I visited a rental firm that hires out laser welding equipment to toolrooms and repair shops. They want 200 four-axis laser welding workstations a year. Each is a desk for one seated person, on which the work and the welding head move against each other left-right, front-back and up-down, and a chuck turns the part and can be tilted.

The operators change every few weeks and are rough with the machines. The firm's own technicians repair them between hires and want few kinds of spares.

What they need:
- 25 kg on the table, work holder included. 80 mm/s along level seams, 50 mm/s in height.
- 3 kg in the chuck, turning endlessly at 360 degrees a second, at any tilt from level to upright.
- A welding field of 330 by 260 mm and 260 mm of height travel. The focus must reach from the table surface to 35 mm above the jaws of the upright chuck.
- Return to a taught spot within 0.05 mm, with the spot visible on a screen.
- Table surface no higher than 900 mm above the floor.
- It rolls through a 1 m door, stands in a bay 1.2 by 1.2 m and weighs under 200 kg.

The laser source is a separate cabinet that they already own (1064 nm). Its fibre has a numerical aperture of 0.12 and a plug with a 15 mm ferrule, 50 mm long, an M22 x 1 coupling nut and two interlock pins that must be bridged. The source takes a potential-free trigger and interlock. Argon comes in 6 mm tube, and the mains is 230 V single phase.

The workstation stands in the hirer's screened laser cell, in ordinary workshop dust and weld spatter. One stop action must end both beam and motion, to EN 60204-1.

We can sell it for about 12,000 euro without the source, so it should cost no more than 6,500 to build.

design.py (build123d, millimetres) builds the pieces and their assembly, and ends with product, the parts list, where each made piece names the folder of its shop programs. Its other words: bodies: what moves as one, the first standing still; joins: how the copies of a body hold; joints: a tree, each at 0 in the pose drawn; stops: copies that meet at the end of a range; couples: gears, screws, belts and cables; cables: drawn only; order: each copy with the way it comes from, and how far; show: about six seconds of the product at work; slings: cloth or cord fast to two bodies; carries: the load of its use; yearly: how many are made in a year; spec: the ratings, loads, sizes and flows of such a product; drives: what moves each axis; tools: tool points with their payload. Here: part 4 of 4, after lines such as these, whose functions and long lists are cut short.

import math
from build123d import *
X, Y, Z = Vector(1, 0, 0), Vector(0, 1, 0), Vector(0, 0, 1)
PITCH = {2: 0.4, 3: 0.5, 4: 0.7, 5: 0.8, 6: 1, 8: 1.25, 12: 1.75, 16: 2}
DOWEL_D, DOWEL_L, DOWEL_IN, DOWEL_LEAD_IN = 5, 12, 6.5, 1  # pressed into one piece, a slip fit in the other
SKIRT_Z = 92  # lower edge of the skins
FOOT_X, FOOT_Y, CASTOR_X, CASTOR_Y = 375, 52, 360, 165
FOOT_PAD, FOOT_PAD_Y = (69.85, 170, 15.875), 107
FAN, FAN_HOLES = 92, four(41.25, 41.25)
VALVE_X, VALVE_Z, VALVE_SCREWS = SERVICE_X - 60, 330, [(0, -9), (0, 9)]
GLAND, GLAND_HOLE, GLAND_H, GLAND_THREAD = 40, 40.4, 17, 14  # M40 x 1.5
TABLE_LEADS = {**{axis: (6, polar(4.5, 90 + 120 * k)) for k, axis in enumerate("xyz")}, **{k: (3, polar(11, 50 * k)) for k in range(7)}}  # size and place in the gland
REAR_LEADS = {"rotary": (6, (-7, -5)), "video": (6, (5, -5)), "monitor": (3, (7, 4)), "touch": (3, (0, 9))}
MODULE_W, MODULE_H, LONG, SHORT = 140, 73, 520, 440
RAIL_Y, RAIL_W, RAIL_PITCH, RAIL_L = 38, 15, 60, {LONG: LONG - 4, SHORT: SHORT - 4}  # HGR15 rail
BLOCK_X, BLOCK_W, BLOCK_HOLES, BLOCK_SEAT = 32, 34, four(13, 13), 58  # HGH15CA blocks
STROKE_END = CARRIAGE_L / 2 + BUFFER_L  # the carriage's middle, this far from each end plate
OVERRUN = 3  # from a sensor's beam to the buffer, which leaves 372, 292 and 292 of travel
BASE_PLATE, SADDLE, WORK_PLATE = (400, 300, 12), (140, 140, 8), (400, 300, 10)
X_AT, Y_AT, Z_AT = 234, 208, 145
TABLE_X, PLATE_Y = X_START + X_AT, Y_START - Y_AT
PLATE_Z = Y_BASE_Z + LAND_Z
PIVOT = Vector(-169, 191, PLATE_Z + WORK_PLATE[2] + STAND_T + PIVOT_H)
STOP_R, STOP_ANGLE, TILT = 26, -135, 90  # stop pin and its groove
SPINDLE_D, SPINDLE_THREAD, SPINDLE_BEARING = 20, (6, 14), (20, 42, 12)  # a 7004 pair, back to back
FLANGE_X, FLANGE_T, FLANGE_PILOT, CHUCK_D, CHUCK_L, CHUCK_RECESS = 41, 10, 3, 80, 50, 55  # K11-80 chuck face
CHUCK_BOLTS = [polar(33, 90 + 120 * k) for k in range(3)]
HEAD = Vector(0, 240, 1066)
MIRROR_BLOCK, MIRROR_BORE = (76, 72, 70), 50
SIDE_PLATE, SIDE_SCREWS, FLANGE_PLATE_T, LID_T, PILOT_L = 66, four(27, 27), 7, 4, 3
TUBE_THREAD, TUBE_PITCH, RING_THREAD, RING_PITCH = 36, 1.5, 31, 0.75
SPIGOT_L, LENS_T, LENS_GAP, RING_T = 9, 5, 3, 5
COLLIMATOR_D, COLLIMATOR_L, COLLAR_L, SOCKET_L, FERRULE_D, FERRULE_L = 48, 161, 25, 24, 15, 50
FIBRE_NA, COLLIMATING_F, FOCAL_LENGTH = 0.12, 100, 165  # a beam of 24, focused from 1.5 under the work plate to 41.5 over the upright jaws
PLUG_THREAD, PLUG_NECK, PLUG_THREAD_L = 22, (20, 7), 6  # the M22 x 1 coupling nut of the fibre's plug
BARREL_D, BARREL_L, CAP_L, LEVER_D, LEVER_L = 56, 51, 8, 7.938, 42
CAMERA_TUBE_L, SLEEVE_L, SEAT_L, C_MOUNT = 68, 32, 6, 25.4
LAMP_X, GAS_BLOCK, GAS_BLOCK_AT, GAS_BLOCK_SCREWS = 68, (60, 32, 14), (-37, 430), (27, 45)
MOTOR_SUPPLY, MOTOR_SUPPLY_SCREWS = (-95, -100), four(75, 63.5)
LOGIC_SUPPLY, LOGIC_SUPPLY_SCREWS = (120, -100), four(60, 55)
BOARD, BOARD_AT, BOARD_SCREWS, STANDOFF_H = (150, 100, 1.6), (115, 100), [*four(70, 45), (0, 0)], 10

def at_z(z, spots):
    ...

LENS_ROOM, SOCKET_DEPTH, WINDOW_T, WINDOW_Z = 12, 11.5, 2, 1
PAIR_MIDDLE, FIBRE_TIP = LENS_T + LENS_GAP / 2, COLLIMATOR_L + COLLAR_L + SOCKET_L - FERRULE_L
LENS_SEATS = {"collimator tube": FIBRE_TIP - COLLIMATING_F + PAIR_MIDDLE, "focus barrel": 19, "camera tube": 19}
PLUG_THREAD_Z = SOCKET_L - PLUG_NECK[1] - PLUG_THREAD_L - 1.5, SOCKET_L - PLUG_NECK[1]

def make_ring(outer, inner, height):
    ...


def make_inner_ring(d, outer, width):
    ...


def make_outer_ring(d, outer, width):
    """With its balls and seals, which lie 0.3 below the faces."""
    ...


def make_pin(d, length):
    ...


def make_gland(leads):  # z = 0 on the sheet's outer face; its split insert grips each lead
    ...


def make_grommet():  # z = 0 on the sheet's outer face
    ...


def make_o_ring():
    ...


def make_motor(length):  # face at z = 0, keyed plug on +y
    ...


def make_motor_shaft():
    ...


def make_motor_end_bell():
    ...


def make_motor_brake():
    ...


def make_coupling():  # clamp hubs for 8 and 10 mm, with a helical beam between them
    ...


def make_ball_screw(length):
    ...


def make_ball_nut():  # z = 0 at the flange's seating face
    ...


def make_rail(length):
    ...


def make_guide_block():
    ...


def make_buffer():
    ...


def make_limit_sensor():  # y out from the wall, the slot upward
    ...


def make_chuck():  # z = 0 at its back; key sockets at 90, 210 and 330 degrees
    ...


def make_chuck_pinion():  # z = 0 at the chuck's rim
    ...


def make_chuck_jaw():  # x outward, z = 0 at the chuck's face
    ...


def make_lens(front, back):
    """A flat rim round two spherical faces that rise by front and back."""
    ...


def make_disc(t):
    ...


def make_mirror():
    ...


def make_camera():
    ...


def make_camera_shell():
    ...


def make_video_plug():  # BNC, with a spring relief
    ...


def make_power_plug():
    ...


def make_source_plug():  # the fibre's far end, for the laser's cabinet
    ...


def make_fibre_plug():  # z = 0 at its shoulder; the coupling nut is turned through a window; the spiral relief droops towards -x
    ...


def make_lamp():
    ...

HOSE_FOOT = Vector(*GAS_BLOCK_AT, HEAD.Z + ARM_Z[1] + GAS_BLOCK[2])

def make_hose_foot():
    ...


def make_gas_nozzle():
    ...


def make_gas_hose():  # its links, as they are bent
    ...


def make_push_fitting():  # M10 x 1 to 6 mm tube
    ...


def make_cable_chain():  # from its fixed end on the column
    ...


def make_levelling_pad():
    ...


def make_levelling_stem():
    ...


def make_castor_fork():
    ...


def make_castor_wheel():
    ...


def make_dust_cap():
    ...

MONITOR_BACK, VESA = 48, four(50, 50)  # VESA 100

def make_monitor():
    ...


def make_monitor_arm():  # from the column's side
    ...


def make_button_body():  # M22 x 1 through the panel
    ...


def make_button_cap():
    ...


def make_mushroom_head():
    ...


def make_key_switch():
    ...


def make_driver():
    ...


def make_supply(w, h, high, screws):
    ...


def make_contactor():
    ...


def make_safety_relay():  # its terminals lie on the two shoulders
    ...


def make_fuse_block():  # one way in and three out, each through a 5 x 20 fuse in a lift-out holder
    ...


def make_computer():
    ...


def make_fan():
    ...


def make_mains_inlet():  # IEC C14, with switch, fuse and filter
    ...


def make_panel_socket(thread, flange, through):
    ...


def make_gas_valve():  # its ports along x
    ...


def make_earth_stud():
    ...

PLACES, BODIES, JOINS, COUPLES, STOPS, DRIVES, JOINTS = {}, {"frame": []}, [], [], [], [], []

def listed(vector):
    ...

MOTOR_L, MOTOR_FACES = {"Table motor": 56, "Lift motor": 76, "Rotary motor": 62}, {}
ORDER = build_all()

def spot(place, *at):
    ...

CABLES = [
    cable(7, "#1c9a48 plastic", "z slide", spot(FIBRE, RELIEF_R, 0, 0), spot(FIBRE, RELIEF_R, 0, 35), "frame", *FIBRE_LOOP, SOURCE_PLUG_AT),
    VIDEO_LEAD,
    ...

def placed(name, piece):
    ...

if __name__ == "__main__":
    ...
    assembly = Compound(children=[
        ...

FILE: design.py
        *placed("Dowel", make_pin(DOWEL_D, DOWEL_L)),  # Dowel
        *placed("Standoff", make_ring(4.2, 3, STANDOFF_H)),  # Standoff
        *placed("Toothed washer", make_ring(11, 6.4, 0.7)),  # Toothed washer
        *placed("Earth stud", make_earth_stud()),  # Earth stud
        *placed("Table gland", make_gland(TABLE_LEADS)),  # Table gland
        *placed("Rear gland", make_gland(REAR_LEADS)),  # Rear gland
        *placed("Grommet", make_grommet()),  # Grommet
        *placed("7001 inner ring", make_inner_ring(12, 28, 8)),  # 7001 inner ring
        *placed("7001 outer ring", make_outer_ring(12, 28, 8)),  # 7001 outer ring
        *placed("6000 inner ring", make_inner_ring(10, 26, 8)),  # 6000 inner ring
        *placed("6000 outer ring", make_outer_ring(10, 26, 8)),  # 6000 outer ring
        *placed("7004 inner ring", make_inner_ring(*SPINDLE_BEARING)),  # 7004 inner ring
        *placed("7004 outer ring", make_outer_ring(*SPINDLE_BEARING)),  # 7004 outer ring
        *placed("Table motor", make_motor(MOTOR_L["Table motor"])),  # Table motor
        *placed("Table motor shaft", make_motor_shaft()),  # Table motor shaft
        *placed("Lift motor", make_motor(MOTOR_L["Lift motor"])),  # Lift motor
        *placed("Lift motor shaft", make_motor_shaft()),  # Lift motor shaft
        *placed("Motor brake", make_motor_brake()),  # Motor brake
        *placed("Rotary motor", make_motor(MOTOR_L["Rotary motor"])),  # Rotary motor
        *placed("Rotary motor shaft", make_motor_shaft()),  # Rotary motor shaft
        *placed("Motor end bell", make_motor_end_bell()),  # Motor end bell
        *placed("Coupling", make_coupling()),  # Coupling
        *placed("Long ball screw", make_ball_screw(LONG)),  # Long ball screw
        *placed("Long ball nut", make_ball_nut()),  # Long ball nut
        *placed("Short ball screw", make_ball_screw(SHORT)),  # Short ball screw
        *placed("Short ball nut", make_ball_nut()),  # Short ball nut
        *placed("Long rail", make_rail(LONG)),  # Long rail
        *placed("Long guide block", make_guide_block()),  # Long guide block
        *placed("Short rail", make_rail(SHORT)),  # Short rail
        *placed("Short guide block", make_guide_block()),  # Short guide block
        *placed("Buffer", make_buffer()),  # Buffer
        *placed("Limit sensor", make_limit_sensor()),  # Limit sensor
        *placed("Chuck", make_chuck()),  # Chuck
        *placed("Chuck pinion", make_chuck_pinion()),  # Chuck pinion
        *placed("Chuck jaw", make_chuck_jaw()),  # Chuck jaw
        *placed("Collimating lens", make_lens(0.4, 0.4)),  # Collimating lens
        *placed("Collimating meniscus", make_lens(1.2, -0.4)),  # Collimating meniscus
        *placed("Focusing lens", make_lens(0.25, 0.25)),  # Focusing lens
        *placed("Focusing meniscus", make_lens(1, -0.5)),  # Focusing meniscus
        *placed("Camera lens", make_lens(0.9, 0.9)),  # Camera lens
        *placed("Laser filter", make_disc(LENS_T)),  # Laser filter
        *placed("Window", make_disc(WINDOW_T)),  # Window
        *placed("Window seal", make_o_ring()),  # Window seal
        *placed("Mirror", make_mirror()),  # Mirror
        *placed("Camera", make_camera()),  # Camera
        *placed("Camera shell", make_camera_shell()),  # Camera shell
        *placed("Video plug", make_video_plug()),  # Video plug
        *placed("Power plug", make_power_plug()),  # Power plug
        *placed("Fibre plug", make_fibre_plug()),  # Fibre plug
        *placed("Source plug", make_source_plug()),  # Source plug
        *placed("Lamp", make_lamp()),  # Lamp
        *placed("Hose foot", make_hose_foot()),  # Hose foot
        *placed("Gas hose", make_gas_hose()),  # Gas hose
        *placed("Gas nozzle", make_gas_nozzle()),  # Gas nozzle
        *placed("Push fitting", make_push_fitting()),  # Push fitting
        *placed("Cable chain", make_cable_chain()),  # Cable chain
        *placed("Levelling pad", make_levelling_pad()),  # Levelling pad
        *placed("Levelling stem", make_levelling_stem()),  # Levelling stem
        *placed("Castor fork", make_castor_fork()),  # Castor fork
        *placed("Castor wheel", make_castor_wheel()),  # Castor wheel
        *placed("Dust cap", make_dust_cap()),  # Dust cap
        *placed("Monitor", make_monitor()),  # Monitor
        *placed("Monitor arm", make_monitor_arm()),  # Monitor arm
        *placed("Key switch", make_key_switch()),  # Key switch
        *placed("Key switch ring", make_ring(35, 24, 4)),  # Key switch ring
        *placed("Stop button", make_button_body()),  # Stop button
        *placed("Stop button cap", make_mushroom_head()),  # Stop button cap
        *placed("Laser button", make_button_body()),  # Laser button
        *placed("Laser button cap", make_button_cap()),  # Laser button cap
        *placed("Start button", make_button_body()),  # Start button
        *placed("Start button cap", make_button_cap()),  # Start button cap
        *placed("Stepper driver", make_driver()),  # Stepper driver
        *placed("Motor supply", make_supply(215, 115, 30, MOTOR_SUPPLY_SCREWS)),  # Motor supply
        *placed("Logic supply", make_supply(199, 98, 38, LOGIC_SUPPLY_SCREWS)),  # Logic supply
        *placed("Contactor", make_contactor()),  # Contactor
        *placed("Safety relay", make_safety_relay()),  # Safety relay
        *placed("Fuse block", make_fuse_block()),  # Fuse block
        *placed("Computer", make_computer()),  # Computer
        *placed("Fan", make_fan()),  # Fan
        *placed("Mains inlet", make_mains_inlet()),  # Mains inlet
        *placed("Laser socket", make_panel_socket(16, 20, 0)),  # Laser socket
        *placed("Gas inlet", make_panel_socket(12, 17, 4)),  # Gas inlet
        *placed("Gas valve", make_gas_valve()),  # Gas valve
    ])


# ======== The product

WHITE, ALUMINIUM, BLACK, ANODISED = "#e6e6ea paint", "aluminium", "#161718 paint", "#161718 anodised aluminium"


def thread(d, pitch, start, end, male=False):
    return {"male": male, "d": d, "pitch": pitch, "from": listed(start), "to": listed(end)}


def nuts(d, mouths, way, depth):
    """The tapped holes of a piece."""
    return [thread(d, PITCH[d], mouth, Vector(mouth) + way * depth) for mouth in mouths]


def axial(d, pitch, z0, z1, male=False):
    return [thread(d, pitch, (0, 0, z0), (0, 0, z1), male)]


def made(material, finish, *names, **more):
    return {name: {"folder": name.lower().replace(" ", "_"), "material": material, "finish": finish, **more} for name in names}


def bought(what, finish, grams, material="steel", **more):
    return {"bought": what, "finish": finish, "material": material, "grams": grams, **more}


STANDARDS = {"Cap": "ISO4762", "Button": "ISO7380", "Sunk": "ISO10642", "Set": "ISO4026", "Tapping": "TAPPING", "Nut": "ISO4032", "Thin": "ISO4035", "Lock": "ISO10511"}
SPIGOT_THREAD = axial(TUBE_THREAD, TUBE_PITCH, -SPIGOT_L, -3, True)
CELL_THREADS = {name: SPIGOT_THREAD + axial(RING_THREAD, RING_PITCH, -SPIGOT_L, z - LENS_ROOM) for name, z in LENS_SEATS.items()}
STEPPER = "two-phase stepper motor NEMA 23, 1.8 deg, 48 V, {}"
TABLE_MOTOR, LIFT_MOTOR, ROTARY_MOTOR = (STEPPER.format(s) for s in ("3 A, 1.2 Nm", "4 A, 1.9 Nm, with 24 V 2 Nm power-off brake", "4 A, 1.9 Nm"))
BLOCK_THREADS = nuts(4, at_z(28, BLOCK_HOLES), -Z, 5.5)
BUTTON_THREAD = axial(22, 1, 0, -12, True)
CHUCK, CAMERA = "three-jaw scroll chuck K11-80", "CCD camera 12 V 2 W, C mount, with crosshair"
HOSE, FOOT, CASTOR = "jointed gas hose 1/4 inch with brass nozzle", "levelling foot 100 M16", "swivel castor 64 with M12 stem"
BUTTONS_BOUGHT = {"Stop": ("latching emergency stop button 22 mm, red 40 mm mushroom head, 2 NC with positive opening, 24 V 3 A", "#c4161c"), "Laser": ("lit momentary push button 22 mm, 24 V 3 A, laser enable", "#8c1414"), "Start": ("momentary push button 22 mm, 24 V 3 A, reset and drives on", "#14401e")}

PIECES = {
    **made("steel DC01", WHITE, "Front skin", "Rear skin", "Knee wall", "Knee roof", "Rear door"),
    **made("steel DC01", WHITE, "Column front", "Column rear", "Column left side", "Column right side", "Column cap", "Column door"),
    **made("mild steel S235", WHITE, "Desk top", "Desk floor", "Post", "Side rail", "Cross rail", "Bolting pad", "Plate bar", "Column foot", "Column rib", "Slide pad"),
    **made("mild steel S235", WHITE, "Foot pad", threads=nuts(16, [(FOOT_X - CASTOR_X, FOOT_Y - FOOT_PAD_Y, 0)], Z, FOOT_PAD[2])),
    **made("galvanised steel DX51D", "zinc steel", "Gear plate"),
    **made("stainless steel 304", "stainless steel", "Sensor flag", "Chain bracket"),
    **made("phosphor bronze", "bronze", "Mirror clip", flexible=True),
    **made("brass C360", "gold", "Contact ring"),
    **made("FR4", "green plastic", "Interface board"),
    **made("aluminium 5052-H32", "#1f3c96 paint", "Button panel"),
    **made("aluminium 5052-H32", "#f2c200 paint", "Stop plate"),
    **made("aluminium 6063-T6", ALUMINIUM, "Long base", "Short base", "Long cover", "Short cover", "Carriage", "Head arm"),
    **made("aluminium 6061-T6", ALUMINIUM, "Motor plate", "Knob plate", "Top plate", "Nut seat", "Bearing block", "Bearing cap", "Knob", "Base plate", "Saddle plate", "Work plate", "Head plate", "Gas block"),
    **made("aluminium 6061-T6", ALUMINIUM, "Rotary foot", "Front cheek", "Rear cheek", "Rotary web", "Spindle housing", "Spindle cap"),
    **made("steel C45", "zinc steel", "Chuck flange"),
    **made("steel C45", "blackened steel", "Bearing spacer"),
    **made("steel C45", "blackened steel", "Spindle", threads=axial(SPINDLE_D, 1, *SPINDLE_THREAD, True)),
    **made("aluminium 6061-T6", ANODISED, "Mirror lid", "Mirror seat", "Head adapter", "Lens spacer", "Camera sleeve"),
    **made("aluminium 6061-T6", ANODISED, "Fibre socket", threads=axial(PLUG_THREAD, 1, *PLUG_THREAD_Z[::-1])),
    **made("aluminium 6061-T6", ANODISED, "Mirror block", threads=axial(TUBE_THREAD, TUBE_PITCH, -35, -20) + axial(TUBE_THREAD, TUBE_PITCH, 35, 20)),
    **made("aluminium 6061-T6", ANODISED, "Collimator flange", threads=axial(TUBE_THREAD, TUBE_PITCH, 0, FLANGE_PLATE_T + PILOT_L)),
    **made("aluminium 6061-T6", ANODISED, "Collimator tube", threads=CELL_THREADS["collimator tube"] + axial(TUBE_THREAD, TUBE_PITCH, COLLIMATOR_L + SPIGOT_L, COLLIMATOR_L + 3, True)),
    **made("aluminium 6061-T6", ANODISED, "Fibre collar", threads=axial(TUBE_THREAD, TUBE_PITCH, 0, SOCKET_DEPTH)),
    **made("aluminium 6061-T6", ANODISED, "Focus barrel", threads=CELL_THREADS["focus barrel"] + axial(TUBE_THREAD, TUBE_PITCH, BARREL_L, BARREL_L - SOCKET_DEPTH)),
    **made("aluminium 6061-T6", ANODISED, "Window cap", threads=SPIGOT_THREAD + axial(RING_THREAD, RING_PITCH, CAP_L, CAP_L - RING_T)),
    **made("aluminium 6061-T6", ANODISED, "Camera tube", threads=CELL_THREADS["camera tube"]),
    **made("aluminium 6061-T6", ANODISED, "Lens ring", threads=axial(RING_THREAD, RING_PITCH, 0, RING_T, True)),
    **made("alloy steel 42CrMo4", "#161718 blackened steel", "Barrel lever", threads=axial(6, PITCH[6], -10, -1.5, True)),
    **made("aluminium 6061-T6", ALUMINIUM, "Camera seat", threads=axial(C_MOUNT, 0.794, SEAT_L + 1.5, SEAT_L + 4.5, True)),
    **{name: {"bought": f"{STANDARDS[name.split()[0]]} {name.split()[-1]}", "finish": "blackened steel" if name.startswith("Set") else "zinc steel"} for name in PLACES if name.split()[0] in STANDARDS and name.split()[-1][-1].isdigit()},
    **{f"6000 {ring} ring": {"bought": "BEARING 6000"} for ring in ("inner", "outer")},
    **{f"7004 {ring} ring": bought("sealed angular-contact ball bearing 7004, 20 x 42 x 12, of a matched pair", "steel", grams) for ring, grams in (("inner", 22), ("outer", 46))},
    **{f"7001 {ring} ring": bought("sealed angular-contact ball bearing 7001, 12 x 28 x 8, of a matched pair", "steel", grams) for ring, grams in (("inner", 7), ("outer", 15))},
    "Dowel": {"bought": f"ISO2338 {DOWEL_D}x{DOWEL_L}"},
    "Retaining clip": {"bought": "DIN6799 8"},
    "Standoff": {"bought": f"STANDOFF M3x{STANDOFF_H}"},
    "Earth stud": {"bought": "STUD M6x16"},
    "Toothed washer": bought("toothed lock washer DIN 6798 A M6", "zinc steel", 0.35),
    "Button nut": bought("panel nut M22 x 1", "chrome", 6, "brass", threads=axial(22, 1, 0, 4)),
    "Screw locknut": bought("bearing locknut RN12, M12 x 1, with set screw", "blackened steel", 15, threads=axial(12, 1, 0, 8)),
    "Spindle locknut": bought("bearing locknut KM4, M20 x 1, with locking patch", "blackened steel", 19, threads=axial(SPINDLE_D, 1, 0, 6)),
    **{f"{name} gland": bought(f"split cable gland M40 x 1.5 with strain relief, insert for {len(leads)} leads", "black plastic", 38, "PC", threads=axial(GLAND, 1.5, 0, -GLAND_THREAD, True)) for name, leads in (("Table", TABLE_LEADS), ("Rear", REAR_LEADS))},
    "Gland nut": bought("gland nut M40 x 1.5", "black plastic", 5, "PA6", threads=axial(GLAND, 1.5, 0, 7)),
    "Grommet": bought("cable grommet 18 for a 22 hole", "black rubber", 2, "rubber"),
    "Table motor": bought(TABLE_MOTOR, BLACK, 680),
    "Table motor shaft": bought(TABLE_MOTOR, "steel", 27),
    "Lift motor": bought(LIFT_MOTOR, BLACK, 1050),
    "Lift motor shaft": bought(LIFT_MOTOR, "steel", 27),
    "Motor brake": bought(LIFT_MOTOR, "steel", 380),
    "Rotary motor": bought(ROTARY_MOTOR, BLACK, 900),
    "Rotary motor shaft": bought(ROTARY_MOTOR, "steel", 27),
    "Motor end bell": bought(ROTARY_MOTOR, ALUMINIUM, 60, "aluminium"),
    "Coupling": bought("clamp coupling 25 x 30, bores 8 and 10", ALUMINIUM, 32, "aluminium"),
    **{f"{size} ball screw": bought(f"ball screw SFU1605 with nut and machined ends, {length} module", "blackened steel", round(1.35 * length), threads=axial(12, 1, 30, 41, True)) for size, length in (("Long", LONG), ("Short", SHORT))},
    **{f"{size} ball nut": bought(f"ball screw SFU1605 with nut and machined ends, {length} module", "steel", 190) for size, length in (("Long", LONG), ("Short", SHORT))},
    **{f"{size} rail": bought(f"linear guide HGR15 x {RAIL_L[length]} with two HGH15CA blocks", "steel", round(1.45 * RAIL_L[length])) for size, length in (("Long", LONG), ("Short", SHORT))},
    **{f"{size} guide block": bought(f"linear guide HGR15 x {RAIL_L[length]} with two HGH15CA blocks", "steel", 180, threads=BLOCK_THREADS) for size, length in (("Long", LONG), ("Short", SHORT))},
    "Buffer": bought("polyurethane buffer 16 x 8, 92 Shore A, with M4 stud", "black rubber", 4, "TPU", threads=axial(4, PITCH[4], 0, -6, True)),
    "Limit sensor": bought("slotted photo sensor EE-SX672, 24 V 15 mA", "black plastic", 4, "PBT-GF30"),

    "Chuck": bought(CHUCK, "#8a8178 steel", 1550, threads=nuts(6, at_z(0, CHUCK_BOLTS), Z, 12)),
    "Chuck pinion": bought(CHUCK, "blackened steel", 28),
    "Chuck jaw": bought(CHUCK, "steel", 75),
    "Collimating lens": bought("biconvex silica lens 30, AR 1064 nm, of an f 100 pair", "clear", 9, "glass"),
    "Collimating meniscus": bought("meniscus silica lens 30, AR 1064 nm, of an f 100 pair", "clear", 8, "glass"),
    "Focusing lens": bought("biconvex silica lens 30, AR 1064 nm, of an f 165 pair", "clear", 9, "glass"),
    "Focusing meniscus": bought("meniscus silica lens 30, AR 1064 nm, of an f 165 pair", "clear", 8, "glass"),
    "Camera lens": bought("achromatic lens 30, f 110", "clear", 10, "glass"),
    "Laser filter": bought("filter glass 30 x 5, blocks 1064 nm", "clear", 9, "glass"),
    "Window": bought("protective silica window 30 x 2", "clear", 3, "glass"),
    "Window seal": {"bought": "ORING 26x1.5", "material": "rubber FKM"},
    "Mirror": bought("dichroic silica mirror 40 x 30 x 3, 1064 nm at 45 deg", "clear", 8, "glass"),
    "Camera": bought(CAMERA, BLACK, 120, "aluminium", threads=axial(C_MOUNT, 0.794, 0, 6)),
    "Camera shell": bought(CAMERA, "#aaa58e paint", 30, "aluminium"),
    "Video plug": bought("BNC plug with spring relief", "chrome", 18, "brass"),
    "Power plug": bought("locking DC plug 12 V 1 A", "chrome", 10, "brass"),
    "Fibre plug": bought(f"laser delivery fibre's plug, NA {FIBRE_NA}, 15 mm ferrule, M22 x 1 coupling nut, two interlock pins, spiral relief", BLACK, 160, "aluminium", threads=axial(PLUG_THREAD, 1, -PLUG_NECK[1], -PLUG_NECK[1] - PLUG_THREAD_L, True)),
    "Source plug": bought("laser delivery fibre's plug for the source, 15 mm ferrule", BLACK, 100, "aluminium"),
    "Lamp": bought("gooseneck LED lamp 24 V 3 W, M6 stud", "chrome", 260, threads=axial(6, PITCH[6], 0, -9, True)),
    "Hose foot": bought(HOSE, "#e07a3c plastic", 2, "acetal (POM)", threads=axial(10, 1, 0, -5, True)),
    "Gas hose": bought(HOSE, "#2424b4 plastic", 38, "acetal (POM)"),
    "Gas nozzle": bought(HOSE, "brass", 14, "brass"),
    "Push fitting": bought("push-in fitting M10 x 1 for 6 mm tube", "chrome", 11, "brass", threads=axial(10, 1, 0, -6, True)),
    "Cable chain": bought("cable chain 28 x 16, R38, with end brackets", "black plastic", 140, "PA6-GF30"),
    "Levelling pad": bought(FOOT, "#222226 plastic", 110, "PA6-GF30"),
    "Levelling stem": bought(FOOT, "zinc steel", 210, threads=axial(16, PITCH[16], 42, 127, True)),
    "Castor fork": bought(CASTOR, "zinc steel", 280, threads=axial(12, PITCH[12], SKIRT_Z, SKIRT_Z + 16, True)),
    "Castor wheel": bought(CASTOR, "#382420 plastic", 110, "PA6"),
    "Dust cap": bought("dust cap of the fibre socket", "black plastic", 1, "PP"),
    "Monitor": bought("17 inch LCD monitor 12 V 18 W, with resistive USB touch screen, VESA 100", "black plastic", 2100, "ABS", threads=nuts(4, at_z(-MONITOR_BACK, VESA), Z, 9)),
    "Monitor arm": bought("monitor swing arm, VESA 100", BLACK, 1100, "aluminium"),
    "Key switch": bought("key switch 22 mm, 24 V 3 A", "chrome", 45, "zinc", threads=BUTTON_THREAD),
    "Key switch ring": bought("key switch 22 mm, 24 V 3 A", "#b9bd2a plastic", 2, "PA6"),
    **{f"{name} button": bought(what, "chrome", 35, "zinc", threads=BUTTON_THREAD) for name, (what, _) in BUTTONS_BOUGHT.items()},
    **{f"{name} button cap": bought(what, f"{colour} plastic", 2, "PC") for name, (what, colour) in BUTTONS_BOUGHT.items()},
    "Stepper driver": bought("stepper driver DM556, 48 V 5.6 A peak", BLACK, 280, "aluminium"),
    "Motor supply": bought("power supply 230 V to 48 V 7.3 A 350 W, with inrush limiter and mounting lugs", ALUMINIUM, 760, "aluminium"),
    "Logic supply": bought("power supply 230 V to 12 V 7 A and 24 V 5 A, 130 W in all, with mounting lugs", ALUMINIUM, 700, "aluminium"),
    "Contactor": bought("contactor 3 NO, 230 V 9 A, with 1 NO and 1 mirror NC auxiliary, coil 24 V 3 W", "grey plastic", 340, "PA6-GF30 V0"),
    "Safety relay": bought("two-channel safety relay 24 V 3 W, 4 NO 5 A, monitored manual reset, with mounting lugs", "#d9b310 plastic", 180, "PA6-GF30 V0"),
    "Fuse block": bought("fuse block 12 V, three ways, with 5 x 20 fuses T5 A, T2 A and T0.5 A", "black plastic", 45, "PA6-GF30 V0"),
    "Computer": bought("fanless industrial computer 12 V 40 W, with four-axis pulse card and video input", "dark grey paint", 3200, "aluminium"),
    "Fan": bought("fan 92 mm, 24 V 2 W", "black plastic", 95, "PBT-GF30", threads=nuts(4, at_z(0, FAN_HOLES), Z, 12)),
    "Mains inlet": bought("IEC C14 inlet 230 V 6 A with switch, fuse and filter", "black plastic", 110, "PA6-GF30 V0"),
    "Laser socket": bought("keyed socket GX16, 5 poles, 24 V 1 A: potential-free laser trigger and interlock, screen", "chrome", 14, "zinc", threads=axial(16, 1, 0, -14, True)),
    "Gas inlet": bought("bulkhead push-in fitting for 6 mm tube", "chrome", 16, "brass", threads=axial(12, 1, 0, -14, True)),
    "Gas valve": bought("solenoid valve 2/2, 24 V 4.8 W, 8 bar", "brass", 190, "brass", threads=nuts(4, at_z(0, VALVE_SCREWS), Z, 10)),
}

FOCUS = HEAD - Z * (MIRROR_BLOCK[2] / 2 + LENS_SEATS["focus barrel"] - PAIR_MIDDLE + FOCAL_LENGTH)
JAW_TIPS, Z_HOME = FLANGE_X + FLANGE_T + CHUCK_L + 19, SHORT - STROKE_END - OVERRUN - Z_AT
TUBE_SEAM, END_SEAM, SHEET_SEAM = (z - FOCUS.Z for z in (PIVOT.Z + 9, PIVOT.Z + JAW_TIPS + 20, PLATE_Z + WORK_PLATE[2] + 1))

product = {
    "name": "Four-axis desk laser welding workstation",
    "yearly": 200,
    "pieces": PIECES,
    "bodies": BODIES,
    "joins": JOINS,
    "joints": JOINTS,
    "stops": STOPS,
    "couples": COUPLES,
    "drives": DRIVES,
    "tools": [
        {"on": "Work plate-1", "at": [TABLE_X, PLATE_Y, PLATE_Z + WORK_PLATE[2]], "payload_kg": 25},
        {"on": "Chuck-1", "at": listed(PIVOT + X * JAW_TIPS), "payload_kg": 3},
        {"on": "Window cap-1", "at": listed(FOCUS), "payload_kg": 0},
    ],
    "slings": [["Cable chain-1", "frame", "z slide"]],  # a chain of hinged links that rolls with the slide
    "cables": CABLES,
    "order": ORDER,
    "carries": [{"on": ["Work plate-1"], "newtons": 250}],
    "show": [
        {"move": {"z": Z_HOME}, "light": True, "seconds": 0.7},
        {"move": {"x": 40, "y": PIVOT.Y - HEAD.Y, "z": TUBE_SEAM}, "seconds": 0.7},
        {"move": {"rotary": 360}, "seconds": 1, "steady": True},
        {"move": {"z": END_SEAM}, "seconds": 0.5},
        {"move": {"tilt": TILT, "x": HEAD.X - PIVOT.X - 9}, "seconds": 0.8},
        {"move": {"rotary": 720}, "seconds": 1, "steady": True},
        {"move": {"tilt": 0, "x": -140, "y": 0}, "seconds": 0.8},
        {"move": {"z": SHEET_SEAM}, "seconds": 0.6},
        {"move": {"x": 0}, "seconds": 0.7, "steady": True},
        {"move": {"y": 120}, "seconds": 0.7, "steady": True},
        {"move": {"y": 0, "z": 0}, "seconds": 0.5},
    ],
    "spec": {
        "grams": 170000,
        "volts": 230,
        "watts": 560,
        "flows": [{"of": "argon", "bar": 1, "in": listed(HOSE_FOOT + (0, 35, -GAS_BLOCK[2] / 2)), "out": listed(spot(PLACES["Gas nozzle"][0], 0, 0, 36)), "bore": 2.5}],
    },
}
